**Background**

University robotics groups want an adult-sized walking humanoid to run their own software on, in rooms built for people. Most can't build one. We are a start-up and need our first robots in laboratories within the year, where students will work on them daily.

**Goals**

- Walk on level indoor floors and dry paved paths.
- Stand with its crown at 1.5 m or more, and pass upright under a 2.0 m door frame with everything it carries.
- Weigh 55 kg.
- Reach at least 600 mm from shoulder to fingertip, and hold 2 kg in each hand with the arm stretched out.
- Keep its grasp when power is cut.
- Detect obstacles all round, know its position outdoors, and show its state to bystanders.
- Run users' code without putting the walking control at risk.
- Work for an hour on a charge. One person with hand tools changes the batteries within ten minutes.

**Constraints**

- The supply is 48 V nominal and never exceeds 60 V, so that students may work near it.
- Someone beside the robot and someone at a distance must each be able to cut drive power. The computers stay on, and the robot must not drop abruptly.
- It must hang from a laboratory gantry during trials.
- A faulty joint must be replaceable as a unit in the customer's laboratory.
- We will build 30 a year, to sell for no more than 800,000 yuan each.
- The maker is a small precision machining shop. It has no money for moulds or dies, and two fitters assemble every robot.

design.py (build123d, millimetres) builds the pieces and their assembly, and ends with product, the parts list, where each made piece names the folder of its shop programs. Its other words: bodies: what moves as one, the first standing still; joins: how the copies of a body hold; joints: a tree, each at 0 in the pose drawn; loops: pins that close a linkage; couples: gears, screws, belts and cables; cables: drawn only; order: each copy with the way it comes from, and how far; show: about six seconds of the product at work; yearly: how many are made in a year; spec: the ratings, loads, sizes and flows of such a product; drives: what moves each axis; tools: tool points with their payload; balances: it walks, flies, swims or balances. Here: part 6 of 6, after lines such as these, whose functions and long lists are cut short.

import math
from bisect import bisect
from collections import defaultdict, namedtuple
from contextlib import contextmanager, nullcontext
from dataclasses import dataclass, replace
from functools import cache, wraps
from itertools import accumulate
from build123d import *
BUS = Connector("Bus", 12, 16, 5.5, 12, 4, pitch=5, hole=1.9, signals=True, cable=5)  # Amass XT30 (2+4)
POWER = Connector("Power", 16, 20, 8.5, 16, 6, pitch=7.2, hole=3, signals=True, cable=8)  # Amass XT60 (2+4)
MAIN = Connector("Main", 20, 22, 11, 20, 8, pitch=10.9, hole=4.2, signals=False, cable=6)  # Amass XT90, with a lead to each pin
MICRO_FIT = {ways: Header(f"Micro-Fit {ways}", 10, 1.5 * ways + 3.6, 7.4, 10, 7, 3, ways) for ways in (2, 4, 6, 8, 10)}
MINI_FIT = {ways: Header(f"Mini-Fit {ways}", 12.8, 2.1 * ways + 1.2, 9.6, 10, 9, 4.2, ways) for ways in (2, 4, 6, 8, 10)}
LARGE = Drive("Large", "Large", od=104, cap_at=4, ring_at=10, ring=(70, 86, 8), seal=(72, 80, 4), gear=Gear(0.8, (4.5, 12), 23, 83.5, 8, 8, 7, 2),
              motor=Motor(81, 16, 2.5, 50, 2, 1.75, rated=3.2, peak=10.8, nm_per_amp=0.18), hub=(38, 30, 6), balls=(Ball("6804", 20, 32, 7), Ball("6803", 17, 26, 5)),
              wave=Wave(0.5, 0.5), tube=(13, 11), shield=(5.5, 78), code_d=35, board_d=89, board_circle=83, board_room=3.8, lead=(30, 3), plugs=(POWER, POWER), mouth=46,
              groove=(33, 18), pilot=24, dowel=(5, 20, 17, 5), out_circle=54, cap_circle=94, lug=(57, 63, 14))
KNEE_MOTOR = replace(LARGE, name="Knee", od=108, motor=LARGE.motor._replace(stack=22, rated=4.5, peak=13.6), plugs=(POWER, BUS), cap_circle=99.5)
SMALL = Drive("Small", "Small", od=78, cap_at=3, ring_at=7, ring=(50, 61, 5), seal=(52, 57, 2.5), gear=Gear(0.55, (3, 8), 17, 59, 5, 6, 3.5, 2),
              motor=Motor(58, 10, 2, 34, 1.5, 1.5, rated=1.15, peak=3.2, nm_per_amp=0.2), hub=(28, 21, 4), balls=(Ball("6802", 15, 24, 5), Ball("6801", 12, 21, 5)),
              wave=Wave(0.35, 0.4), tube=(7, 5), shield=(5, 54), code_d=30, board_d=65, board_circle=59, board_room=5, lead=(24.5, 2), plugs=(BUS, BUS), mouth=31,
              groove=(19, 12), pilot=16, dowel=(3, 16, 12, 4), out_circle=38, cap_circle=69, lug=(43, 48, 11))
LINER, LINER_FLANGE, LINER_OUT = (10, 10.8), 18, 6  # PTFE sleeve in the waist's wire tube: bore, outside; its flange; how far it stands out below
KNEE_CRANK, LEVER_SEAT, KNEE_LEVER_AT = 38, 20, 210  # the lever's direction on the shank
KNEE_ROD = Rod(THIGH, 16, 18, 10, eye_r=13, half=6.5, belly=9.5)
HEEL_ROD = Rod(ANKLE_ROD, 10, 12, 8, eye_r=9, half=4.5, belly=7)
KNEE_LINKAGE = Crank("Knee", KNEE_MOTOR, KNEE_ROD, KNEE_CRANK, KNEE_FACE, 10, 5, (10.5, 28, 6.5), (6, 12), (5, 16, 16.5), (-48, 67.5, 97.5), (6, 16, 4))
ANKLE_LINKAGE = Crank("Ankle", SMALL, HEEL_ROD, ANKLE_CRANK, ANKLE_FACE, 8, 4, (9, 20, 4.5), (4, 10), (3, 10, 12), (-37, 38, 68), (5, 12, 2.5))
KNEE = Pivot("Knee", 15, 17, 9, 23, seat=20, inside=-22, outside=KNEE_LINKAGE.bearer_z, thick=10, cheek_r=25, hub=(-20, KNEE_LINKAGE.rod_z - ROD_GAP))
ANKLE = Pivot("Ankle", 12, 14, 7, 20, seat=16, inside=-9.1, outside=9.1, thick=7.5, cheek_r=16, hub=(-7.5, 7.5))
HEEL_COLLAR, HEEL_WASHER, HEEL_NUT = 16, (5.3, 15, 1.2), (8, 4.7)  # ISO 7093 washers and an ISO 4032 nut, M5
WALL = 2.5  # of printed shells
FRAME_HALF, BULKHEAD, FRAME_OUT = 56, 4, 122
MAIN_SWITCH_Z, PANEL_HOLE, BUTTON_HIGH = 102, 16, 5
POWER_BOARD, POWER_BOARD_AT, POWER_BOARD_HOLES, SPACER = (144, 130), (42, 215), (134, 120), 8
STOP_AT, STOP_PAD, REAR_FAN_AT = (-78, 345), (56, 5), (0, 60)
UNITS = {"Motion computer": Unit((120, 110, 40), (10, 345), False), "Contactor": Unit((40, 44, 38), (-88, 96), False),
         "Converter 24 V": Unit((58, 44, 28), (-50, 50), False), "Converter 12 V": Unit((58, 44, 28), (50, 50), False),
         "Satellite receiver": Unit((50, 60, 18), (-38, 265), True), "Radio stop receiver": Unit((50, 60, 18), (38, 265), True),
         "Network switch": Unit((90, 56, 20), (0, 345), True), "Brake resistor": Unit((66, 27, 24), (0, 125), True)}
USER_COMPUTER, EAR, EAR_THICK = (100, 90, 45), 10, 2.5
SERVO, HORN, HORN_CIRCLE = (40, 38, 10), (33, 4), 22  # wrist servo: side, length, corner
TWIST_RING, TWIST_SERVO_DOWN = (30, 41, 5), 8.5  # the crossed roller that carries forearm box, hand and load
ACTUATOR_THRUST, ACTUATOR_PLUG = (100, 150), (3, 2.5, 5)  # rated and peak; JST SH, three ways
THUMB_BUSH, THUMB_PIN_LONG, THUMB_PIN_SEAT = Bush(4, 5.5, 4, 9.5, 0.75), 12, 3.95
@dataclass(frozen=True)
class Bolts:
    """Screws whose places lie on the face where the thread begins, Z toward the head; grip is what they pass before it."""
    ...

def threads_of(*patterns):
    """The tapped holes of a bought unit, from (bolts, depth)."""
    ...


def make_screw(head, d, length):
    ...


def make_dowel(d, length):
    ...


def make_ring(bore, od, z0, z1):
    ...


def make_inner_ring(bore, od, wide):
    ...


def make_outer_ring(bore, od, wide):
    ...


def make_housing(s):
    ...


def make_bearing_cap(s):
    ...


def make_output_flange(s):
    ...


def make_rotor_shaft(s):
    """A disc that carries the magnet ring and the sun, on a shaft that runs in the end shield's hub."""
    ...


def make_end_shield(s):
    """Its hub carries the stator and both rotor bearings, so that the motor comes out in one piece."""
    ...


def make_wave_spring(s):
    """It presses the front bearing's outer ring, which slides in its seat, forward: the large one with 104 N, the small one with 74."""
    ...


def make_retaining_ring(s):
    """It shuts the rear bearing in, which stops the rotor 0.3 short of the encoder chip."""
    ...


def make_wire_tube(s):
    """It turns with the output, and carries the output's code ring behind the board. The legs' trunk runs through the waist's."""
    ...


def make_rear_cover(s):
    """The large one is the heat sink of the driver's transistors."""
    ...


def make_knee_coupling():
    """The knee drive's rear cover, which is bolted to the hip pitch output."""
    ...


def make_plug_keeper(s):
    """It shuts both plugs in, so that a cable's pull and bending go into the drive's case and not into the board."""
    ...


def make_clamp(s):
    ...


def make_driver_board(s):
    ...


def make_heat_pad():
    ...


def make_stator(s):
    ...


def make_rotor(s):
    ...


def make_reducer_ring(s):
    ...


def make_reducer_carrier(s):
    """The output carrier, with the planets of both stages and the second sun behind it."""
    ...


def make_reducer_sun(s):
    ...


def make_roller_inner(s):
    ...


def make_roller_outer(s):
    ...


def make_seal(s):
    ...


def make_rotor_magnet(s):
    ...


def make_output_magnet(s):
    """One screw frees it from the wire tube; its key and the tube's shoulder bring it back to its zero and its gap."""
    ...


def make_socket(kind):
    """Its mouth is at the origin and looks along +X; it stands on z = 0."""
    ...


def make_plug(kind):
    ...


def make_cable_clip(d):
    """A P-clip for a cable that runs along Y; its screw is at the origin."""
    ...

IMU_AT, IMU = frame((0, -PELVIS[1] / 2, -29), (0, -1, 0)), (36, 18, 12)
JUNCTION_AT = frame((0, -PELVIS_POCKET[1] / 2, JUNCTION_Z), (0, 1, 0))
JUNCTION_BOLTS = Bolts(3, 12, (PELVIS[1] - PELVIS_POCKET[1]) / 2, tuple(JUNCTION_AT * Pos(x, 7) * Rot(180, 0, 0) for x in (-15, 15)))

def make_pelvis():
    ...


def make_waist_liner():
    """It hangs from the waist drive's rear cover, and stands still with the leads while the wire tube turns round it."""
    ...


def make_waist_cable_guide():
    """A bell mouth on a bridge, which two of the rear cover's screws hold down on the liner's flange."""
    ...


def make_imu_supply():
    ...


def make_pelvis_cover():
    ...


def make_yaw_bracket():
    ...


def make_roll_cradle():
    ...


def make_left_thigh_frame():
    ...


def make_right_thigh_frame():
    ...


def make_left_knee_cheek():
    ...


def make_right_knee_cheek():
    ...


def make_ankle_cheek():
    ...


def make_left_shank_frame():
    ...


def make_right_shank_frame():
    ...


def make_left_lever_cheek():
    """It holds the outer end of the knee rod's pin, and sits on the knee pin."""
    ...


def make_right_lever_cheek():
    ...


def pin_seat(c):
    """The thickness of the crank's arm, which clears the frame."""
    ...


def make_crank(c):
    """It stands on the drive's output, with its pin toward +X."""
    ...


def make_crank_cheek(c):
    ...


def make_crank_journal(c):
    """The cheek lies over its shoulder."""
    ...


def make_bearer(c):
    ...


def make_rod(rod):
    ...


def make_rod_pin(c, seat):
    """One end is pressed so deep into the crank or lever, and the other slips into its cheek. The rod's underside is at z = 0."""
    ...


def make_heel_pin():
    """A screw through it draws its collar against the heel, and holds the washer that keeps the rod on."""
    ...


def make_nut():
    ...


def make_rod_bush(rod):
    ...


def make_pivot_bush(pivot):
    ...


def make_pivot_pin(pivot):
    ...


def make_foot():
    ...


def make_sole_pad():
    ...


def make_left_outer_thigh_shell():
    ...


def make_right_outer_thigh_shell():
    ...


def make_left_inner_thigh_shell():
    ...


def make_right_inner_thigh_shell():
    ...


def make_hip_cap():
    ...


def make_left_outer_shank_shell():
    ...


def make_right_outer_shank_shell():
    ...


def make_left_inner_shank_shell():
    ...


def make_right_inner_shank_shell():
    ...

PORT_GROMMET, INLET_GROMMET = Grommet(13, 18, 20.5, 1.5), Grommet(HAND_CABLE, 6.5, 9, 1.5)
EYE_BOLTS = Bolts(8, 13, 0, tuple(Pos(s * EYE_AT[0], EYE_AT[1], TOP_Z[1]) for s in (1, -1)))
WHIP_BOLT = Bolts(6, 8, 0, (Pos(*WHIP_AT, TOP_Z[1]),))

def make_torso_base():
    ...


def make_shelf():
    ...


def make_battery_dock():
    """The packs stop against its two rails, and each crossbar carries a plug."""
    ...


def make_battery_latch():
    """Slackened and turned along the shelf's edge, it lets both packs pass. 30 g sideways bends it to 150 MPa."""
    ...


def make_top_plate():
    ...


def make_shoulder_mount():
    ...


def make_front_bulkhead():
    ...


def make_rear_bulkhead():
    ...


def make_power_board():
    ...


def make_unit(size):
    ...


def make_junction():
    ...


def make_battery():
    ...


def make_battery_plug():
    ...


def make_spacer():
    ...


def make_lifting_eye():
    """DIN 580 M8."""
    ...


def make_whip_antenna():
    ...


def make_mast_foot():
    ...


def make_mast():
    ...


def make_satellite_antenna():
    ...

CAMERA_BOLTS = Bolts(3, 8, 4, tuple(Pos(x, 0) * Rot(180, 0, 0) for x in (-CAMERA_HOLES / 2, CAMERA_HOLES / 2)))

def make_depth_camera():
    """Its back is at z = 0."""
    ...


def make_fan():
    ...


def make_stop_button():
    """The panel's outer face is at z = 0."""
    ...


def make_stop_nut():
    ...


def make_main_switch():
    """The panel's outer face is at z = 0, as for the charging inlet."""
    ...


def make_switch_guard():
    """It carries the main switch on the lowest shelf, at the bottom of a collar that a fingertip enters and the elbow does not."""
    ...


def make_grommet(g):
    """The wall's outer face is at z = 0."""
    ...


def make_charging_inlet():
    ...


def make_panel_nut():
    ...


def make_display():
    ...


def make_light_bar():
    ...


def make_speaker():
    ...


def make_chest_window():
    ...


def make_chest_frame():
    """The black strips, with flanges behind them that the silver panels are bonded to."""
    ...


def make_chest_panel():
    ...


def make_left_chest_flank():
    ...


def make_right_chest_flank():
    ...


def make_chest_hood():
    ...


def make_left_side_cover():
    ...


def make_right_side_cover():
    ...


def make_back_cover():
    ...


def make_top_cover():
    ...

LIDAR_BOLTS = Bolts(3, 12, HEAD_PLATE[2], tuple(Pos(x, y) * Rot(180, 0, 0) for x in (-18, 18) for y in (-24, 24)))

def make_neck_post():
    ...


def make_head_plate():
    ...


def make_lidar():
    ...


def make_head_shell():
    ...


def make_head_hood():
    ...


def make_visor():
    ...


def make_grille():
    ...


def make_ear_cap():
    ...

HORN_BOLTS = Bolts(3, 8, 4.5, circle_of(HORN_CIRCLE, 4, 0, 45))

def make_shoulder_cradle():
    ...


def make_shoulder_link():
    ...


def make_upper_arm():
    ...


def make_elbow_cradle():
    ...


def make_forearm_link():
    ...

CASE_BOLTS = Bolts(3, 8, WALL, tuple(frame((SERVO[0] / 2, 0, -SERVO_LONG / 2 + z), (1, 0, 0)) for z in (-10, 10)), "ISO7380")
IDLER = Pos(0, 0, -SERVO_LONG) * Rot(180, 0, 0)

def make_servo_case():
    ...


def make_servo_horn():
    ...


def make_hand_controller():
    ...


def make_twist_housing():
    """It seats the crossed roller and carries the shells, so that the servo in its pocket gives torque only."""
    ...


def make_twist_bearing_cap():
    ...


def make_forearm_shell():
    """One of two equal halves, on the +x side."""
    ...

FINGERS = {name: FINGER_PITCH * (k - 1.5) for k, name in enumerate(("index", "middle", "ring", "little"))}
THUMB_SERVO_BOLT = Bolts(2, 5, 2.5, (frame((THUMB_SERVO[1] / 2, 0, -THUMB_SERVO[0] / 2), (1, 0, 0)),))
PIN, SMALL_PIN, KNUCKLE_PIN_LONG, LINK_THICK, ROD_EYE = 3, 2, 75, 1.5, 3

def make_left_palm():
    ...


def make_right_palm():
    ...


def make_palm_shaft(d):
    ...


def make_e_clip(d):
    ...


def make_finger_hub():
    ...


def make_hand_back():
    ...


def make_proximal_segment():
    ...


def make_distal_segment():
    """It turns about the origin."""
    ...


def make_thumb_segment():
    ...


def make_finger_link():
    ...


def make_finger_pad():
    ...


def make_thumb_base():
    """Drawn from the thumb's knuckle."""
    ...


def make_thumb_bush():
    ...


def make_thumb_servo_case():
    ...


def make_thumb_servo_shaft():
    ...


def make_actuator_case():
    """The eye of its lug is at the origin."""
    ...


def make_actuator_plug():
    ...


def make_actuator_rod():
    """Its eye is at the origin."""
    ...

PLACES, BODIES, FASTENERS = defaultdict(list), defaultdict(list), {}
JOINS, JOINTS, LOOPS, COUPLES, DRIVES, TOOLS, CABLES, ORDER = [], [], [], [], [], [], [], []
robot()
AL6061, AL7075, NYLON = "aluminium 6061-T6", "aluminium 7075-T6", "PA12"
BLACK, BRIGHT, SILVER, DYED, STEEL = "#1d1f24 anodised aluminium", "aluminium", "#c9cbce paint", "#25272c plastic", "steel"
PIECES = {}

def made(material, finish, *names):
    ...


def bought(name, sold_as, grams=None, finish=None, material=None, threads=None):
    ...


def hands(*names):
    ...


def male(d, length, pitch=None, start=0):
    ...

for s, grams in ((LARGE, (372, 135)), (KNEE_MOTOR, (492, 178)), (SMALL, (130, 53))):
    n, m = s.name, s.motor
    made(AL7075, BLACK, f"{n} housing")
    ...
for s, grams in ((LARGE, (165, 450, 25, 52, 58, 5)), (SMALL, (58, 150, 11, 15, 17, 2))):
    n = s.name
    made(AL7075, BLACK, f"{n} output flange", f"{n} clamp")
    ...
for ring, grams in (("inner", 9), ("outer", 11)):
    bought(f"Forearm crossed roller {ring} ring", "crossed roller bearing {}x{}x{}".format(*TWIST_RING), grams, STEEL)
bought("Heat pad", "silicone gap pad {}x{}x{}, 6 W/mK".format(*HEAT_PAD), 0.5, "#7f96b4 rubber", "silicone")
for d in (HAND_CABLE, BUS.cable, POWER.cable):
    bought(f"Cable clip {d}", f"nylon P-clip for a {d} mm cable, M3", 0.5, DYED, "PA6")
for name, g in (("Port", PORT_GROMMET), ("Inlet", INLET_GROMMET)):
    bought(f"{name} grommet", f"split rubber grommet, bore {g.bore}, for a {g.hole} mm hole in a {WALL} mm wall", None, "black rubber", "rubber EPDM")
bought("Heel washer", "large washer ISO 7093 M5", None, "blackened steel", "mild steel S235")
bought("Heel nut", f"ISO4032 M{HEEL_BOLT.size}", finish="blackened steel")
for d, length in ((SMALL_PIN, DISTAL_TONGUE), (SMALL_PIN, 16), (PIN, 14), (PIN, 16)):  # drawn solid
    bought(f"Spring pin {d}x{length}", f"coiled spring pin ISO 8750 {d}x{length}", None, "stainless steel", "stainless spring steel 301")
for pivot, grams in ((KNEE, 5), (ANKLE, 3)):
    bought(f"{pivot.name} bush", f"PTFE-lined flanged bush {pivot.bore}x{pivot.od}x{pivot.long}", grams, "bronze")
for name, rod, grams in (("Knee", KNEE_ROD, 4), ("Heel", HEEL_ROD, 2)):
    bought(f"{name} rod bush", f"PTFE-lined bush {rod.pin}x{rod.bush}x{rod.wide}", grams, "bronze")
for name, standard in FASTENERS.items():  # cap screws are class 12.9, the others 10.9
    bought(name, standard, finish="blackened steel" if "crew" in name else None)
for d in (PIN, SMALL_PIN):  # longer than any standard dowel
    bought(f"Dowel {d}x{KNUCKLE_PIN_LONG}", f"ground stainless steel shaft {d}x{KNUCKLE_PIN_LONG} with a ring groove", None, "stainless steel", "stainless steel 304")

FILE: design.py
made(AL7075, BLACK, "Pelvis", "Yaw bracket", "Roll cradle", "Knee coupling", *hands("thigh frame", "shank frame", "knee cheek"), "Ankle cheek", "Knee rod", "Heel rod", "Foot", "Mast",
     "Knee crank", "Ankle crank", "Knee bearer", "Ankle bearer", *hands("lever cheek"))
made("alloy steel 42CrMo4", "blackened steel", "Knee crank cheek", "Ankle crank cheek")
made("case-hardening steel 16MnCr5", STEEL, "Knee pin", "Ankle pin", "Knee rod pin", "Heel rod pin", "Knee lever pin", "Heel lever pin", "Knee crank journal", "Ankle crank journal")
made("rubber", "black rubber", "Sole pad")
made(AL6061, BRIGHT, "Torso base", "Shelf", "Battery dock", "Battery latch", "Top plate", "Neck post", "Head plate")
made(AL6061, BLACK, "Front bulkhead", "Rear bulkhead", "Shoulder mount", "Shoulder cradle", "Shoulder link", "Upper arm", "Elbow cradle", "Forearm link", "Twist housing", "Twist bearing cap")
made(NYLON, SILVER, *hands("outer thigh shell", "inner thigh shell", "outer shank shell", "inner shank shell", "chest flank", "side cover"), "Hip cap",
     "Chest panel", "Chest hood", "Back cover", "Top cover", "Head shell", "Head hood", "Ear cap")
made(NYLON, DYED, "Pelvis cover", "Waist cable guide", "Switch guard", "Chest frame", "Mast foot", "Visor", "Grille", "Forearm shell", *hands("palm"), "Hand back", "Proximal segment", "Distal segment", "Thumb segment", "Thumb base")
made("stainless steel 304", "stainless steel", "Finger link")
made("rubber", "#8fb0aa rubber", "Finger pad")
made("acrylic", "#0d0e10 plastic", "Chest window")
made("FR4", "green plastic", "Power board")

bought("Bus socket", "XT30 (2+4) right-angle board socket, 30 A", 2, DYED)
bought("Upright bus socket", "XT30 (2+4) upright board socket, 30 A", 2, DYED)
bought("Bus plug", "XT30 (2+4) cable plug, 30 A", 2, DYED)
bought("Bus end plug", "XT30 (2+4) plug with a 120 ohm CAN end resistor", 2, DYED)
bought("Power socket", "XT60 (2+4) right-angle board socket, 60 A", 6, DYED)
bought("Power plug", "XT60 (2+4) cable plug, 60 A", 6, DYED)
bought("Power end plug", "XT60 (2+4) plug with a 120 ohm CAN end resistor", 4, DYED)
bought("Main socket", "XT90 right-angle board socket, 90 A", 10, "yellow plastic")
bought("Main plug", "XT90 cable plug, 90 A", 10, "yellow plastic")
for kind in (*MICRO_FIT.values(), *MINI_FIT.values()):
    family, amps, colour = ("Micro-Fit 3.0", 5, DYED) if kind.pitch == 3 else ("Mini-Fit Jr.", 9, "white plastic")
    bought(f"{kind.name} socket", f"Molex {family} upright header, {kind.ways} ways, {amps} A each", 0.3 * kind.ways, colour)
    bought(f"{kind.name} plug", f"Molex {family} latching cable plug, {kind.ways} ways, {amps} A each", 0.3 * kind.ways, colour)
bought("Finger hub", "six-way hub for three-lead bus servos, 8 V 5 A", 3, DYED)
bought("Actuator plug", "JST SH keyed cable plug, three ways", 0.1, "white plastic")
bought("Hip junction", "two-circuit terminal block 60 V 2 x 60 A with XT60 (2+4) outlets", 45, DYED, threads=threads_of((JUNCTION_BOLTS.within(JUNCTION_AT), 8)))
bought("Inertial unit", "inertial measurement unit with CAN, 9 to 60 V", 20, "red paint")
bought("Sensor converter", "potted DC-DC converter with leads, 48 V (18 to 75 V) to 12 V 3 W", 5, DYED)
bought("Waist liner", "PTFE sleeve {:g}x{:g}, flanged at one end".format(*LINER), 3, "white plastic", "PTFE")
bought("Battery", "lithium-ion pack 24 V 18 Ah in a hard case, 160 A peak, charged to 28.7 V, for two in series, with protection circuit, fuse and thermistor", 2900, DYED)
bought("Battery plug", "XT90 panel plug with a side outlet, 90 A", 14, "yellow plastic")
bought("Motion computer", "mini PC 12 V 45 W", 560, "dark grey paint")
bought("User computer", "embedded GPU computer 12 V 25 W", 420, "dark grey paint")
bought("Contactor", "DC contactor 72 V 100 A, 48 V coil with suppressor", 150, DYED)
bought("Brake resistor", "aluminium-housed resistor 1.5 ohm 100 W, 2.5 kW for a second", 115, "brass")
bought("Converter 24 V", "DC-DC converter 48 V (36 to 75 V) to 24 V 240 W, with enable input", 160, BRIGHT)
bought("Converter 12 V", "DC-DC converter 48 V (36 to 75 V) to 12 V 150 W", 160, BRIGHT)
bought("Satellite receiver", "USB GNSS receiver 5 V 1 W", 70, "blue paint")
bought("Radio stop receiver", "two-channel radio stop receiver 12 V 2 W", 70, "yellow plastic")
bought("Network switch", "five-port Ethernet switch 12 V 3 W", 130, "dark grey paint")
bought("Spacer", "hexagon spacer M3x8, male and female", 2, "brass", threads=[male(3, BULKHEAD), *threads_of((Bolts(3, 6, 0, (Pos(0, 0, SPACER),)), 6))])
bought("Lifting eye", "eye bolt DIN 580 M8, 140 kg", 55, "blackened steel", threads=[male(8, EYE_BOLTS.length)])

bought("Whip antenna", "stud-mounted whip antenna 2.4 GHz", 30, DYED, threads=[male(6, WHIP_BOLT.length)])
bought("Satellite antenna", "helical GNSS antenna for an 8 mm mast", 30, DYED)
bought("Depth camera", "USB depth camera 5 V 3.5 W, 90x25x25", 72, "#15161a plastic", threads=threads_of((CAMERA_BOLTS, 5)))
bought("Lidar", "360 degree lidar 12 V 6.5 W, 65x65x60", 265, "#2c4a5e paint", threads=threads_of((LIDAR_BOLTS, 5)))
bought("Fan", "fan 60x15, 12 V 2 W", 35, DYED)
bought("Stop button", "emergency stop button 22 mm, two break contacts", 55, "red plastic", threads=[male(22, 12, 1)])
bought("Stop button nut", "ring nut M22x1", 4, DYED, threads=[{**male(22, 5, 1, -STOP_PAD[1]), "male": False}])
bought("Main switch", "latching push switch 16 mm, 60 V 6 A", 15, "stainless steel", threads=[male(PANEL_HOLE, 12, 1)])
bought("Charging inlet", "touch-proof three-pole panel socket 16 mm, 125 V 10 A", 12, DYED, threads=[male(PANEL_HOLE, 12, 1)])
bought("Panel nut", "ring nut M16x1", 3, "nickel", threads=[{**male(PANEL_HOLE, 3, 1, -WALL), "male": False}])
bought("Display", "USB graphic LCD module 5 V 0.5 W, green backlight", 30, "#86b83c plastic")
bought("Light bar", "USB LED light bar 5 V 1 W", 10, "#8fd8e8 plastic")
bought("Speaker", "USB loudspeaker 36 mm, 5 V 2 W", 15, DYED)
_case = threads_of((CASE_BOLTS, 7), (CASE_BOLTS.moved(Rot(0, 0, 180)), 7))
bought("Wrist servo case", "bus servo 24 V, 150:1, 7 N m peak", 135, DYED, threads=_case)
bought("Wrist servo horn", "bus servo 24 V, 150:1, 7 N m peak", 30, "blackened steel", threads=threads_of((HORN_BOLTS, HORN[1]), (HORN_BOLTS.moved(IDLER), HORN[1])))
bought("Hand controller", "RS-485 servo controller 24 V, with a 24 V and an 8 V servo bus", 45, "dark grey paint", threads=_case)
_actuator = "lead screw linear bus servo 8 V with position sensor and rear lug, 10 mm stroke, {} N rated, {} N peak".format(*ACTUATOR_THRUST)
bought("Finger actuator case", _actuator, 19, "dark grey paint")
bought("Finger actuator rod", _actuator, 2, STEEL)
bought("Thumb bush", "self-lubricating polymer flanged bush {:g}x{:g}x{:g}".format(*THUMB_BUSH), 0.1, "dark grey plastic")
bought("Thumb servo case", "micro gear bus servo 8 V with position sensor, 0.8 N m peak", 14, "dark grey paint", threads=threads_of((THUMB_SERVO_BOLT, 3.5)))
bought("Thumb servo shaft", "micro gear bus servo 8 V with position sensor, 0.8 N m peak", 2, STEEL)


def copies(name, shape):
    return [place * shape for place in PLACES[name]]


if __name__ == "__main__":
    assembly = Compound(children=[
        *copies("Pelvis", make_pelvis()),  # Pelvis
        *copies("Torso base", make_torso_base()),  # Torso base
        *copies("Large housing", make_housing(LARGE)),  # Large housing
        *copies("Large reducer ring", make_reducer_ring(LARGE)),  # Large reducer ring
        *copies("Large reducer carrier", make_reducer_carrier(LARGE)),  # Large reducer carrier
        *copies("Large end shield", make_end_shield(LARGE)),  # Large end shield
        *copies("Large stator", make_stator(LARGE)),  # Large stator
        *copies("Bearing 6803 inner ring", make_inner_ring(*LARGE.balls[1][1:])),  # Bearing 6803 inner ring
        *copies("Bearing 6803 outer ring", make_outer_ring(*LARGE.balls[1][1:])),  # Bearing 6803 outer ring
        *copies("Large wave spring", make_wave_spring(LARGE)),  # Large wave spring
        *copies("Large retaining ring", make_retaining_ring(LARGE)),  # Large retaining ring
        *copies("Large rotor shaft", make_rotor_shaft(LARGE)),  # Large rotor shaft
        *copies("Bearing 6804 inner ring", make_inner_ring(*LARGE.balls[0][1:])),  # Bearing 6804 inner ring
        *copies("Bearing 6804 outer ring", make_outer_ring(*LARGE.balls[0][1:])),  # Bearing 6804 outer ring
        *copies("Large rotor", make_rotor(LARGE)),  # Large rotor
        *copies("Large reducer sun", make_reducer_sun(LARGE)),  # Large reducer sun
        *copies("Large rotor magnet", make_rotor_magnet(LARGE)),  # Large rotor magnet
        *copies("Large output flange", make_output_flange(LARGE)),  # Large output flange
        *copies("Large wire tube", make_wire_tube(LARGE)),  # Large wire tube
        *copies("Large crossed roller inner ring", make_roller_inner(LARGE)),  # Large crossed roller inner ring
        *copies("Large crossed roller outer ring", make_roller_outer(LARGE)),  # Large crossed roller outer ring
        *copies("Large bearing cap", make_bearing_cap(LARGE)),  # Large bearing cap
        *copies("Large lip seal", make_seal(LARGE)),  # Large lip seal
        *copies("Large driver board", make_driver_board(LARGE)),  # Large driver board
        *copies("Power socket", make_socket(POWER)),  # Power socket
        *copies("Large output magnet", make_output_magnet(LARGE)),  # Large output magnet
        *copies("Large rear cover", make_rear_cover(LARGE)),  # Large rear cover
        *copies("Heat pad", make_heat_pad()),  # Heat pad
        *copies("Power plug", make_plug(POWER)),  # Power plug
        *copies("Power end plug", make_plug(POWER)),  # Power end plug
        *copies("Large plug keeper", make_plug_keeper(LARGE)),  # Large plug keeper
        *copies("Hip junction", make_junction()),  # Hip junction
        *copies("Inertial unit", make_unit(IMU)),  # Inertial unit
        *copies("Sensor converter", make_imu_supply()),  # Sensor converter
        *copies("Waist liner", make_waist_liner()),  # Waist liner
        *copies("Waist cable guide", make_waist_cable_guide()),  # Waist cable guide
        *copies("Cable clip 8", make_cable_clip(8)),  # Cable clip 8
        *copies("Large clamp", make_clamp(LARGE)),  # Large clamp
        *copies("Yaw bracket", make_yaw_bracket()),  # Yaw bracket
        *copies("Roll cradle", make_roll_cradle()),  # Roll cradle
        *copies("Knee coupling", make_knee_coupling()),  # Knee coupling
        *copies("Knee housing", make_housing(KNEE_MOTOR)),  # Knee housing
        *copies("Knee end shield", make_end_shield(KNEE_MOTOR)),  # Knee end shield
        *copies("Knee stator", make_stator(KNEE_MOTOR)),  # Knee stator
        *copies("Knee rotor shaft", make_rotor_shaft(KNEE_MOTOR)),  # Knee rotor shaft
        *copies("Knee rotor", make_rotor(KNEE_MOTOR)),  # Knee rotor
        *copies("Knee wire tube", make_wire_tube(KNEE_MOTOR)),  # Knee wire tube
        *copies("Knee driver board", make_driver_board(KNEE_MOTOR)),  # Knee driver board
        *copies("Bus socket", make_socket(BUS)),  # Bus socket
        *copies("Bus plug", make_plug(BUS)),  # Bus plug
        *copies("Knee plug keeper", make_plug_keeper(KNEE_MOTOR)),  # Knee plug keeper
        *copies("Left inner thigh shell", make_left_inner_thigh_shell()),  # Left inner thigh shell
        *copies("Left thigh frame", make_left_thigh_frame()),  # Left thigh frame
        *copies("Knee bush", make_pivot_bush(KNEE)),  # Knee bush
        *copies("Cable clip 5", make_cable_clip(5)),  # Cable clip 5
        *copies("Knee crank", make_crank(KNEE_LINKAGE)),  # Knee crank
        *copies("Knee rod pin", make_rod_pin(KNEE_LINKAGE, pin_seat(KNEE_LINKAGE))),  # Knee rod pin
        *copies("Knee crank journal", make_crank_journal(KNEE_LINKAGE)),  # Knee crank journal
        *copies("Left shank frame", make_left_shank_frame()),  # Left shank frame
        *copies("Knee pin", make_pivot_pin(KNEE)),  # Knee pin
        *copies("Knee lever pin", make_rod_pin(KNEE_LINKAGE, LEVER_SEAT)),  # Knee lever pin
        *copies("Ankle bush", make_pivot_bush(ANKLE)),  # Ankle bush
        *copies("Small housing", make_housing(SMALL)),  # Small housing
        *copies("Small reducer ring", make_reducer_ring(SMALL)),  # Small reducer ring
        *copies("Small reducer carrier", make_reducer_carrier(SMALL)),  # Small reducer carrier
        *copies("Small end shield", make_end_shield(SMALL)),  # Small end shield
        *copies("Small stator", make_stator(SMALL)),  # Small stator
        *copies("Bearing 6801 inner ring", make_inner_ring(*SMALL.balls[1][1:])),  # Bearing 6801 inner ring
        *copies("Bearing 6801 outer ring", make_outer_ring(*SMALL.balls[1][1:])),  # Bearing 6801 outer ring
        *copies("Small wave spring", make_wave_spring(SMALL)),  # Small wave spring
        *copies("Small retaining ring", make_retaining_ring(SMALL)),  # Small retaining ring
        *copies("Small rotor shaft", make_rotor_shaft(SMALL)),  # Small rotor shaft
        *copies("Bearing 6802 inner ring", make_inner_ring(*SMALL.balls[0][1:])),  # Bearing 6802 inner ring
        *copies("Bearing 6802 outer ring", make_outer_ring(*SMALL.balls[0][1:])),  # Bearing 6802 outer ring
        *copies("Small rotor", make_rotor(SMALL)),  # Small rotor
        *copies("Small reducer sun", make_reducer_sun(SMALL)),  # Small reducer sun
        *copies("Small rotor magnet", make_rotor_magnet(SMALL)),  # Small rotor magnet
        *copies("Small output flange", make_output_flange(SMALL)),  # Small output flange
        *copies("Small wire tube", make_wire_tube(SMALL)),  # Small wire tube
        *copies("Small crossed roller inner ring", make_roller_inner(SMALL)),  # Small crossed roller inner ring
        *copies("Small crossed roller outer ring", make_roller_outer(SMALL)),  # Small crossed roller outer ring
        *copies("Small bearing cap", make_bearing_cap(SMALL)),  # Small bearing cap
        *copies("Small lip seal", make_seal(SMALL)),  # Small lip seal
        *copies("Small driver board", make_driver_board(SMALL)),  # Small driver board
        *copies("Small output magnet", make_output_magnet(SMALL)),  # Small output magnet
        *copies("Small rear cover", make_rear_cover(SMALL)),  # Small rear cover
        *copies("Bus end plug", make_plug(BUS)),  # Bus end plug
        *copies("Small plug keeper", make_plug_keeper(SMALL)),  # Small plug keeper
        *copies("Ankle crank", make_crank(ANKLE_LINKAGE)),  # Ankle crank
        *copies("Heel rod pin", make_rod_pin(ANKLE_LINKAGE, pin_seat(ANKLE_LINKAGE))),  # Heel rod pin
        *copies("Ankle crank journal", make_crank_journal(ANKLE_LINKAGE)),  # Ankle crank journal
        *copies("Foot", make_foot()),  # Foot
        *copies("Ankle pin", make_pivot_pin(ANKLE)),  # Ankle pin
        *copies("Heel lever pin", make_heel_pin()),  # Heel lever pin
        *copies("Sole pad", make_sole_pad()),  # Sole pad
        *copies("Ankle cheek", make_ankle_cheek()),  # Ankle cheek
        *copies("Heel rod", make_rod(HEEL_ROD)),  # Heel rod
        *copies("Heel rod bush", make_rod_bush(HEEL_ROD)),  # Heel rod bush
        *copies("Ankle crank cheek", make_crank_cheek(ANKLE_LINKAGE)),  # Ankle crank cheek
        *copies("Ankle bearer", make_bearer(ANKLE_LINKAGE)),  # Ankle bearer
        *copies("Heel washer", make_ring(*HEEL_WASHER[:2], 0, HEEL_WASHER[2])),  # Heel washer
        *copies("Heel nut", make_nut()),  # Heel nut
        *copies("Knee rod", make_rod(KNEE_ROD)),  # Knee rod
        *copies("Knee rod bush", make_rod_bush(KNEE_ROD)),  # Knee rod bush
        *copies("Knee crank cheek", make_crank_cheek(KNEE_LINKAGE)),  # Knee crank cheek
        *copies("Knee bearer", make_bearer(KNEE_LINKAGE)),  # Knee bearer
        *copies("Left lever cheek", make_left_lever_cheek()),  # Left lever cheek
        *copies("Left knee cheek", make_left_knee_cheek()),  # Left knee cheek
        *copies("Left outer thigh shell", make_left_outer_thigh_shell()),  # Left outer thigh shell
        *copies("Hip cap", make_hip_cap()),  # Hip cap
        *copies("Left inner shank shell", make_left_inner_shank_shell()),  # Left inner shank shell
        *copies("Left outer shank shell", make_left_outer_shank_shell()),  # Left outer shank shell
        *copies("Right inner thigh shell", make_right_inner_thigh_shell()),  # Right inner thigh shell
        *copies("Right thigh frame", make_right_thigh_frame()),  # Right thigh frame
        *copies("Right shank frame", make_right_shank_frame()),  # Right shank frame
        *copies("Right lever cheek", make_right_lever_cheek()),  # Right lever cheek
        *copies("Right knee cheek", make_right_knee_cheek()),  # Right knee cheek
        *copies("Right outer thigh shell", make_right_outer_thigh_shell()),  # Right outer thigh shell
        *copies("Right inner shank shell", make_right_inner_shank_shell()),  # Right inner shank shell
        *copies("Right outer shank shell", make_right_outer_shank_shell()),  # Right outer shank shell
        *copies("Pelvis cover", make_pelvis_cover()),  # Pelvis cover
        *copies("Rear bulkhead", make_rear_bulkhead()),  # Rear bulkhead
        *copies("Shelf", make_shelf()),  # Shelf
        *copies("User computer", make_unit(USER_COMPUTER)),  # User computer
        *copies("Shoulder mount", make_shoulder_mount()),  # Shoulder mount
        *copies("Small clamp", make_clamp(SMALL)),  # Small clamp
        *copies("Top plate", make_top_plate()),  # Top plate
        *copies("Neck post", make_neck_post()),  # Neck post
        *copies("Front bulkhead", make_front_bulkhead()),  # Front bulkhead
        *copies("Satellite receiver", make_unit(UNITS["Satellite receiver"].size)),  # Satellite receiver
        *copies("Radio stop receiver", make_unit(UNITS["Radio stop receiver"].size)),  # Radio stop receiver
        *copies("Network switch", make_unit(UNITS["Network switch"].size)),  # Network switch
        *copies("Brake resistor", make_unit(UNITS["Brake resistor"].size)),  # Brake resistor
        *copies("Chest frame", make_chest_frame()),  # Chest frame
        *copies("Chest panel", make_chest_panel()),  # Chest panel
        *copies("Display", make_display()),  # Display
        *copies("Light bar", make_light_bar()),  # Light bar
        *copies("Speaker", make_speaker()),  # Speaker
        *copies("Fan", make_fan()),  # Fan
        *copies("Chest hood", make_chest_hood()),  # Chest hood
        *copies("Chest window", make_chest_window()),  # Chest window
        *copies("Depth camera", make_depth_camera()),  # Depth camera
        *copies("Left chest flank", make_left_chest_flank()),  # Left chest flank
        *copies("Right chest flank", make_right_chest_flank()),  # Right chest flank
        *copies("Motion computer", make_unit(UNITS["Motion computer"].size)),  # Motion computer
        *copies("Contactor", make_unit(UNITS["Contactor"].size)),  # Contactor
        *copies("Converter 24 V", make_unit(UNITS["Converter 24 V"].size)),  # Converter 24 V
        *copies("Converter 12 V", make_unit(UNITS["Converter 12 V"].size)),  # Converter 12 V
        *copies("Spacer", make_spacer()),  # Spacer
        *copies("Power board", make_power_board()),  # Power board
        *copies("Main socket", make_socket(MAIN)),  # Main socket
        *copies("Upright bus socket", make_socket(BUS)),  # Upright bus socket
        *copies("Micro-Fit 4 socket", make_socket(MICRO_FIT[4])),  # Micro-Fit 4 socket
        *copies("Micro-Fit 6 socket", make_socket(MICRO_FIT[6])),  # Micro-Fit 6 socket
        *copies("Micro-Fit 2 socket", make_socket(MICRO_FIT[2])),  # Micro-Fit 2 socket
        *copies("Micro-Fit 8 socket", make_socket(MICRO_FIT[8])),  # Micro-Fit 8 socket
        *copies("Micro-Fit 10 socket", make_socket(MICRO_FIT[10])),  # Micro-Fit 10 socket
        *copies("Mini-Fit 2 socket", make_socket(MINI_FIT[2])),  # Mini-Fit 2 socket
        *copies("Mini-Fit 4 socket", make_socket(MINI_FIT[4])),  # Mini-Fit 4 socket
        *copies("Mini-Fit 6 socket", make_socket(MINI_FIT[6])),  # Mini-Fit 6 socket
        *copies("Mini-Fit 8 socket", make_socket(MINI_FIT[8])),  # Mini-Fit 8 socket
        *copies("Mini-Fit 10 socket", make_socket(MINI_FIT[10])),  # Mini-Fit 10 socket
        *copies("Main plug", make_plug(MAIN)),  # Main plug
        *copies("Micro-Fit 4 plug", make_plug(MICRO_FIT[4])),  # Micro-Fit 4 plug
        *copies("Micro-Fit 6 plug", make_plug(MICRO_FIT[6])),  # Micro-Fit 6 plug
        *copies("Micro-Fit 2 plug", make_plug(MICRO_FIT[2])),  # Micro-Fit 2 plug
        *copies("Micro-Fit 8 plug", make_plug(MICRO_FIT[8])),  # Micro-Fit 8 plug
        *copies("Micro-Fit 10 plug", make_plug(MICRO_FIT[10])),  # Micro-Fit 10 plug
        *copies("Mini-Fit 2 plug", make_plug(MINI_FIT[2])),  # Mini-Fit 2 plug
        *copies("Mini-Fit 4 plug", make_plug(MINI_FIT[4])),  # Mini-Fit 4 plug
        *copies("Mini-Fit 6 plug", make_plug(MINI_FIT[6])),  # Mini-Fit 6 plug
        *copies("Mini-Fit 8 plug", make_plug(MINI_FIT[8])),  # Mini-Fit 8 plug
        *copies("Mini-Fit 10 plug", make_plug(MINI_FIT[10])),  # Mini-Fit 10 plug
        *copies("Battery", make_battery()),  # Battery
        *copies("Battery plug", make_battery_plug()),  # Battery plug
        *copies("Battery dock", make_battery_dock()),  # Battery dock
        *copies("Battery latch", make_battery_latch()),  # Battery latch
        *copies("Switch guard", make_switch_guard()),  # Switch guard
        *copies("Left side cover", make_left_side_cover()),  # Left side cover
        *copies("Main switch", make_main_switch()),  # Main switch
        *copies("Panel nut", make_panel_nut()),  # Panel nut
        *copies("Right side cover", make_right_side_cover()),  # Right side cover
        *copies("Back cover", make_back_cover()),  # Back cover
        *copies("Stop button", make_stop_button()),  # Stop button
        *copies("Stop button nut", make_stop_nut()),  # Stop button nut
        *copies("Charging inlet", make_charging_inlet()),  # Charging inlet
        *copies("Top cover", make_top_cover()),  # Top cover
        *copies("Port grommet", make_grommet(PORT_GROMMET)),  # Port grommet
        *copies("Lifting eye", make_lifting_eye()),  # Lifting eye
        *copies("Whip antenna", make_whip_antenna()),  # Whip antenna
        *copies("Mast foot", make_mast_foot()),  # Mast foot
        *copies("Head plate", make_head_plate()),  # Head plate
        *copies("Lidar", make_lidar()),  # Lidar
        *copies("Head shell", make_head_shell()),  # Head shell
        *copies("Grille", make_grille()),  # Grille
        *copies("Visor", make_visor()),  # Visor
        *copies("Head hood", make_head_hood()),  # Head hood
        *copies("Ear cap", make_ear_cap()),  # Ear cap
        *copies("Mast", make_mast()),  # Mast
        *copies("Satellite antenna", make_satellite_antenna()),  # Satellite antenna
        *copies("Shoulder cradle", make_shoulder_cradle()),  # Shoulder cradle
        *copies("Cable clip 4", make_cable_clip(4)),  # Cable clip 4
        *copies("Shoulder link", make_shoulder_link()),  # Shoulder link
        *copies("Upper arm", make_upper_arm()),  # Upper arm
        *copies("Elbow cradle", make_elbow_cradle()),  # Elbow cradle
        *copies("Forearm link", make_forearm_link()),  # Forearm link
        *copies("Twist housing", make_twist_housing()),  # Twist housing
        *copies("Twist bearing cap", make_twist_bearing_cap()),  # Twist bearing cap
        *copies("Inlet grommet", make_grommet(INLET_GROMMET)),  # Inlet grommet
        *copies("Forearm crossed roller inner ring", make_inner_ring(*TWIST_RING)),  # Forearm crossed roller inner ring
        *copies("Forearm crossed roller outer ring", make_outer_ring(*TWIST_RING)),  # Forearm crossed roller outer ring
        *copies("Wrist servo case", make_servo_case()),  # Wrist servo case
        *copies("Wrist servo horn", make_servo_horn()),  # Wrist servo horn
        *copies("Forearm shell", make_forearm_shell()),  # Forearm shell
        *copies("Hand controller", make_hand_controller()),  # Hand controller
        *copies("Left palm", make_left_palm()),  # Left palm
        *copies("Finger hub", make_finger_hub()),  # Finger hub
        *copies("Thumb base", make_thumb_base()),  # Thumb base
        *copies("Thumb bush", make_thumb_bush()),  # Thumb bush
        *copies("Finger actuator case", make_actuator_case()),  # Finger actuator case
        *copies("Finger actuator rod", make_actuator_rod()),  # Finger actuator rod
        *copies("Thumb segment", make_thumb_segment()),  # Thumb segment
        *copies("Finger pad", make_finger_pad()),  # Finger pad
        *copies("Spring pin 3x16", make_dowel(3, 16)),  # Spring pin 3x16
        *copies("Spring pin 2x16", make_dowel(2, 16)),  # Spring pin 2x16
        *copies("Actuator plug", make_actuator_plug()),  # Actuator plug
        *copies("Thumb servo case", make_thumb_servo_case()),  # Thumb servo case
        *copies("Thumb servo shaft", make_thumb_servo_shaft()),  # Thumb servo shaft
        *copies("Proximal segment", make_proximal_segment()),  # Proximal segment
        *copies("Distal segment", make_distal_segment()),  # Distal segment
        *copies("Finger link", make_finger_link()),  # Finger link
        *copies("Spring pin 2x8", make_dowel(2, 8)),  # Spring pin 2x8
        *copies("Spring pin 3x14", make_dowel(3, 14)),  # Spring pin 3x14
        *copies("Dowel 3x75", make_palm_shaft(PIN)),  # Dowel 3x75
        *copies("Dowel 2x75", make_palm_shaft(SMALL_PIN)),  # Dowel 2x75
        *copies("Hand back", make_hand_back()),  # Hand back
        *copies("Right palm", make_right_palm()),  # Right palm
        *copies("Button screw M3x10", make_screw("ISO7380", 3, 10)),  # Button screw M3x10
        *copies("Button screw M3x6", make_screw("ISO7380", 3, 6)),  # Button screw M3x6
        *copies("Button screw M3x8", make_screw("ISO7380", 3, 8)),  # Button screw M3x8
        *copies("Button screw M4x12", make_screw("ISO7380", 4, 12)),  # Button screw M4x12
        *copies("Button screw M5x14", make_screw("ISO7380", 5, 14)),  # Button screw M5x14
        *copies("Button screw M5x35", make_screw("ISO7380", 5, 35)),  # Button screw M5x35
        *copies("Countersunk screw M2.5x8", make_screw("ISO10642", 2.5, 8)),  # Countersunk screw M2.5x8
        *copies("Countersunk screw M3x10", make_screw("ISO10642", 3, 10)),  # Countersunk screw M3x10
        *copies("Countersunk screw M3x12", make_screw("ISO10642", 3, 12)),  # Countersunk screw M3x12
        *copies("Countersunk screw M3x6", make_screw("ISO10642", 3, 6)),  # Countersunk screw M3x6
        *copies("Countersunk screw M3x8", make_screw("ISO10642", 3, 8)),  # Countersunk screw M3x8
        *copies("Countersunk screw M4x12", make_screw("ISO10642", 4, 12)),  # Countersunk screw M4x12
        *copies("Countersunk screw M5x16", make_screw("ISO10642", 5, 16)),  # Countersunk screw M5x16
        *copies("Dowel 2x10", make_dowel(2, 10)),  # Dowel 2x10
        *copies("Dowel 3x16", make_dowel(3, 16)),  # Dowel 3x16
        *copies("Dowel 4x10", make_dowel(4, 10)),  # Dowel 4x10
        *copies("Dowel 4x12", make_dowel(4, 12)),  # Dowel 4x12
        *copies("Dowel 5x10", make_dowel(5, 10)),  # Dowel 5x10
        *copies("Dowel 5x20", make_dowel(5, 20)),  # Dowel 5x20
        *copies("Dowel 6x12", make_dowel(6, 12)),  # Dowel 6x12
        *copies("E-clip 1.5", make_e_clip(SMALL_PIN)),  # E-clip 1.5
        *copies("E-clip 2.3", make_e_clip(PIN)),  # E-clip 2.3
        *copies("Insert M2.5x6", make_ring(2.5, 3.5, -6, 0)),  # Insert M2.5x6
        *copies("Insert M3x6", make_ring(3, 4, -6, 0)),  # Insert M3x6
        *copies("Screw M2x5", make_screw("ISO4762", 2, 5)),  # Screw M2x5
        *copies("Screw M2x8", make_screw("ISO4762", 2, 8)),  # Screw M2x8
        *copies("Screw M3x10", make_screw("ISO4762", 3, 10)),  # Screw M3x10
        *copies("Screw M3x12", make_screw("ISO4762", 3, 12)),  # Screw M3x12
        *copies("Screw M3x14", make_screw("ISO4762", 3, 14)),  # Screw M3x14
        *copies("Screw M3x16", make_screw("ISO4762", 3, 16)),  # Screw M3x16
        *copies("Screw M3x20", make_screw("ISO4762", 3, 20)),  # Screw M3x20
        *copies("Screw M3x50", make_screw("ISO4762", 3, 50)),  # Screw M3x50
        *copies("Screw M3x6", make_screw("ISO4762", 3, 6)),  # Screw M3x6
        *copies("Screw M3x8", make_screw("ISO4762", 3, 8)),  # Screw M3x8
        *copies("Screw M4x12", make_screw("ISO4762", 4, 12)),  # Screw M4x12
        *copies("Screw M4x16", make_screw("ISO4762", 4, 16)),  # Screw M4x16
        *copies("Screw M4x20", make_screw("ISO4762", 4, 20)),  # Screw M4x20
        *copies("Screw M4x8", make_screw("ISO4762", 4, 8)),  # Screw M4x8
        *copies("Screw M5x12", make_screw("ISO4762", 5, 12)),  # Screw M5x12
        *copies("Screw M5x14", make_screw("ISO4762", 5, 14)),  # Screw M5x14
        *copies("Screw M5x16", make_screw("ISO4762", 5, 16)),  # Screw M5x16
        *copies("Screw M5x20", make_screw("ISO4762", 5, 20)),  # Screw M5x20
        *copies("Screw M5x25", make_screw("ISO4762", 5, 25)),  # Screw M5x25
        *copies("Screw M5x80", make_screw("ISO4762", 5, 80)),  # Screw M5x80
        *copies("Screw M6x12", make_screw("ISO4762", 6, 12)),  # Screw M6x12
        *copies("Screw M6x14", make_screw("ISO4762", 6, 14)),  # Screw M6x14
        *copies("Screw M6x16", make_screw("ISO4762", 6, 16)),  # Screw M6x16
    ])


def stride(side, lift):
    return {f"{side} hip pitch": 38 * lift, f"{side} knee": 62 * lift, f"{side} ankle": 18 * lift, f"{side} hip yaw": 8 * lift, f"{side} hip roll": 6 * lift}


def grip(side, part):
    return {f"{side} {name}": part for name in (*FINGERS, "thumb", "thumb swing")}


def reach(side, pitch, roll, twist, elbow, forearm, wrist):
    return {f"{side} {name}": angle for name, angle in zip(("shoulder pitch", "shoulder roll", "arm twist", "elbow", "forearm twist", "wrist"), (pitch, roll, twist, elbow, forearm, wrist))}


SHOW = [{"move": {**stride("left", 1), **reach("right", 40, 8, 0, 10, 0, 0), "waist": 10}, "seconds": 0.8},
        {"move": {**stride("left", 0), **reach("right", 0, 8, 0, 0, 0, 0), "waist": 0}, "seconds": 0.6},
        {"move": {**stride("right", 1), **reach("left", 40, 8, 0, 10, 0, 0), "waist": -10}, "seconds": 0.8},
        {"move": {**stride("right", 0), **reach("left", 0, 8, 0, 0, 0, 0), "waist": 0}, "seconds": 0.6},
        {"move": {**reach("right", 50, 80, 65, 20, -40, -20), **grip("right", -8), "waist": -25}, "seconds": 1.2},
        {"move": {**reach("right", 50, 80, 65, -15, -40, 20), **reach("left", 70, 10, -10, -35, -30, -15), **grip("left", -4), "waist": 0}, "seconds": 0.8},
        {"move": {**reach("right", 50, 80, 65, 20, -40, -20), **grip("left", 40)}, "seconds": 0.7},
        {"move": {**reach("right", 0, 0, 0, 0, 0, 0), **reach("left", 0, 0, 0, 0, 0, 0), **grip("left", 0), **grip("right", 0)}, "seconds": 1.2}]

product = {
    "name": "JTDQ humanoid robot",
    "yearly": 30,
    "pieces": PIECES,
    "bodies": dict(BODIES),
    "joins": JOINS,
    "joints": JOINTS,
    "loops": LOOPS,
    "couples": COUPLES,
    "drives": DRIVES,
    "tools": TOOLS,
    "balances": True,

    # Rails
    #   48 V battery: two 24 V 18 Ah packs in series (14 cells, charged to 4.1 V each: 57.4 V), from the dock's XT90 plugs by 6 mm leads to the power board and its 80 A main fuse.
    #   Each pack is charged by itself, through the three-pole Charging inlet, with a 10 A fuse in both live leads.
    #   48 V drives: from the battery rail through the Contactor, 80 A. Before it shuts, a transistor precharges the rail through 22 ohms and a 1 A fuse, with no load on it.
    #   At 58.5 V (4.18 V a cell; trimmed on test) the controller's comparator has a chopper put the Brake resistor across it, 2.3 kW behind a 20 A fuse, until it is down to 58.
    #   Hip junction and Main switch bear 60 V, the converters 75, and the boards' parts on this rail 90 or more.
    #   48 V switched: from the battery rail through a 6 A fuse and the Main switch. It feeds the 12 V converter, the stop chain and the keep-alive line (2 A).
    #   24 V hands: Converter 24 V, on the drives' rail, 10 A, enabled once the contactor has shut.   12 V logic: Converter 12 V, 12 A.
    #   8 V fingers: each Hand controller, 5 A.   5 V: the User computer's USB ports, 3 A.   12, 5 and 3.3 V in a joint: its driver board, from the keep-alive line.
    #   12 V inertial: Sensor converter, 0.25 A, from the keep-alive line at the Hip junction.
    # Motors and encoders
    #   Each of the 19 frameless motors has its driver board behind it (knee 76 A, large 60 A, small 16 A in a phase at peak), reached by three yellow leads and
    #   the winding thermistor's white one. The board reads the rotor's code ring under it and the output's above it, and passes 48 V, CAN, keep-alive and stop line on.
    #   Each leg: 50 A fuse on the power board, two 4 mm2 cores and a signal cable through the hollow waist, Hip junction, then hip yaw, roll, pitch and knee
    #   (8 mm cable, 4 mm2, XT60), and behind a 15 A fuse on the knee's board the ankle (5 mm, 1.5 mm2, XT30). The fuse bears 100 A for the seconds of a peak.
    #   Waist: 30 A fuse, 8 mm cable.   Each arm: 15 A fuse, then shoulder pitch, roll, arm twist and elbow (5 mm).
    #   Three CAN lines, with 120 ohms at each end: power board to left ankle, waist to right ankle, and elbow to elbow.
    #   Hands: 5 A fuse, 4 mm cable (24 V and RS-485) down the arm to the Hand controller; from it 2.5 mm to each wrist servo,
    #   and 2.8 mm to the Finger hub, which has supply, ground and serial line to each of the five actuators and to the thumb's servo.
    #   No joint has a brake; the fingers' lead screws lock themselves.
    # Sensors, computers and fans
    #   Motion computer: 12 V and USB from the power board, whose controller has the CAN lines.   Inertial unit: CAN from the Hip junction, 12 V from the Sensor converter.
    #   User computer, Network switch, Lidar, Radio stop receiver and both fans: 12 V, each from a fused socket of the power board.
    #   Ethernet from the switch to both computers and the lidar. USB from the User computer to both cameras, the display, the light bar,
    #   the speaker and the Satellite receiver. Coaxial cables from the mast and the whip to their receivers.
    # Stop
    #   The stop button's contacts and the radio receiver's lie in series with the contactor's coil, the precharge and the stop line: either one cuts the 48 V and 24 V
    #   of all drives. The driver boards stay alive, and the stop line's fall trips their timers' break input, which turns the three lower
    #   transistors on: the shorted windings let the robot sink slowly.
    "cables": CABLES,
    "order": ORDER,
    "show": SHOW,
    "spec": {"grams": 55000, "volts": 48},
}
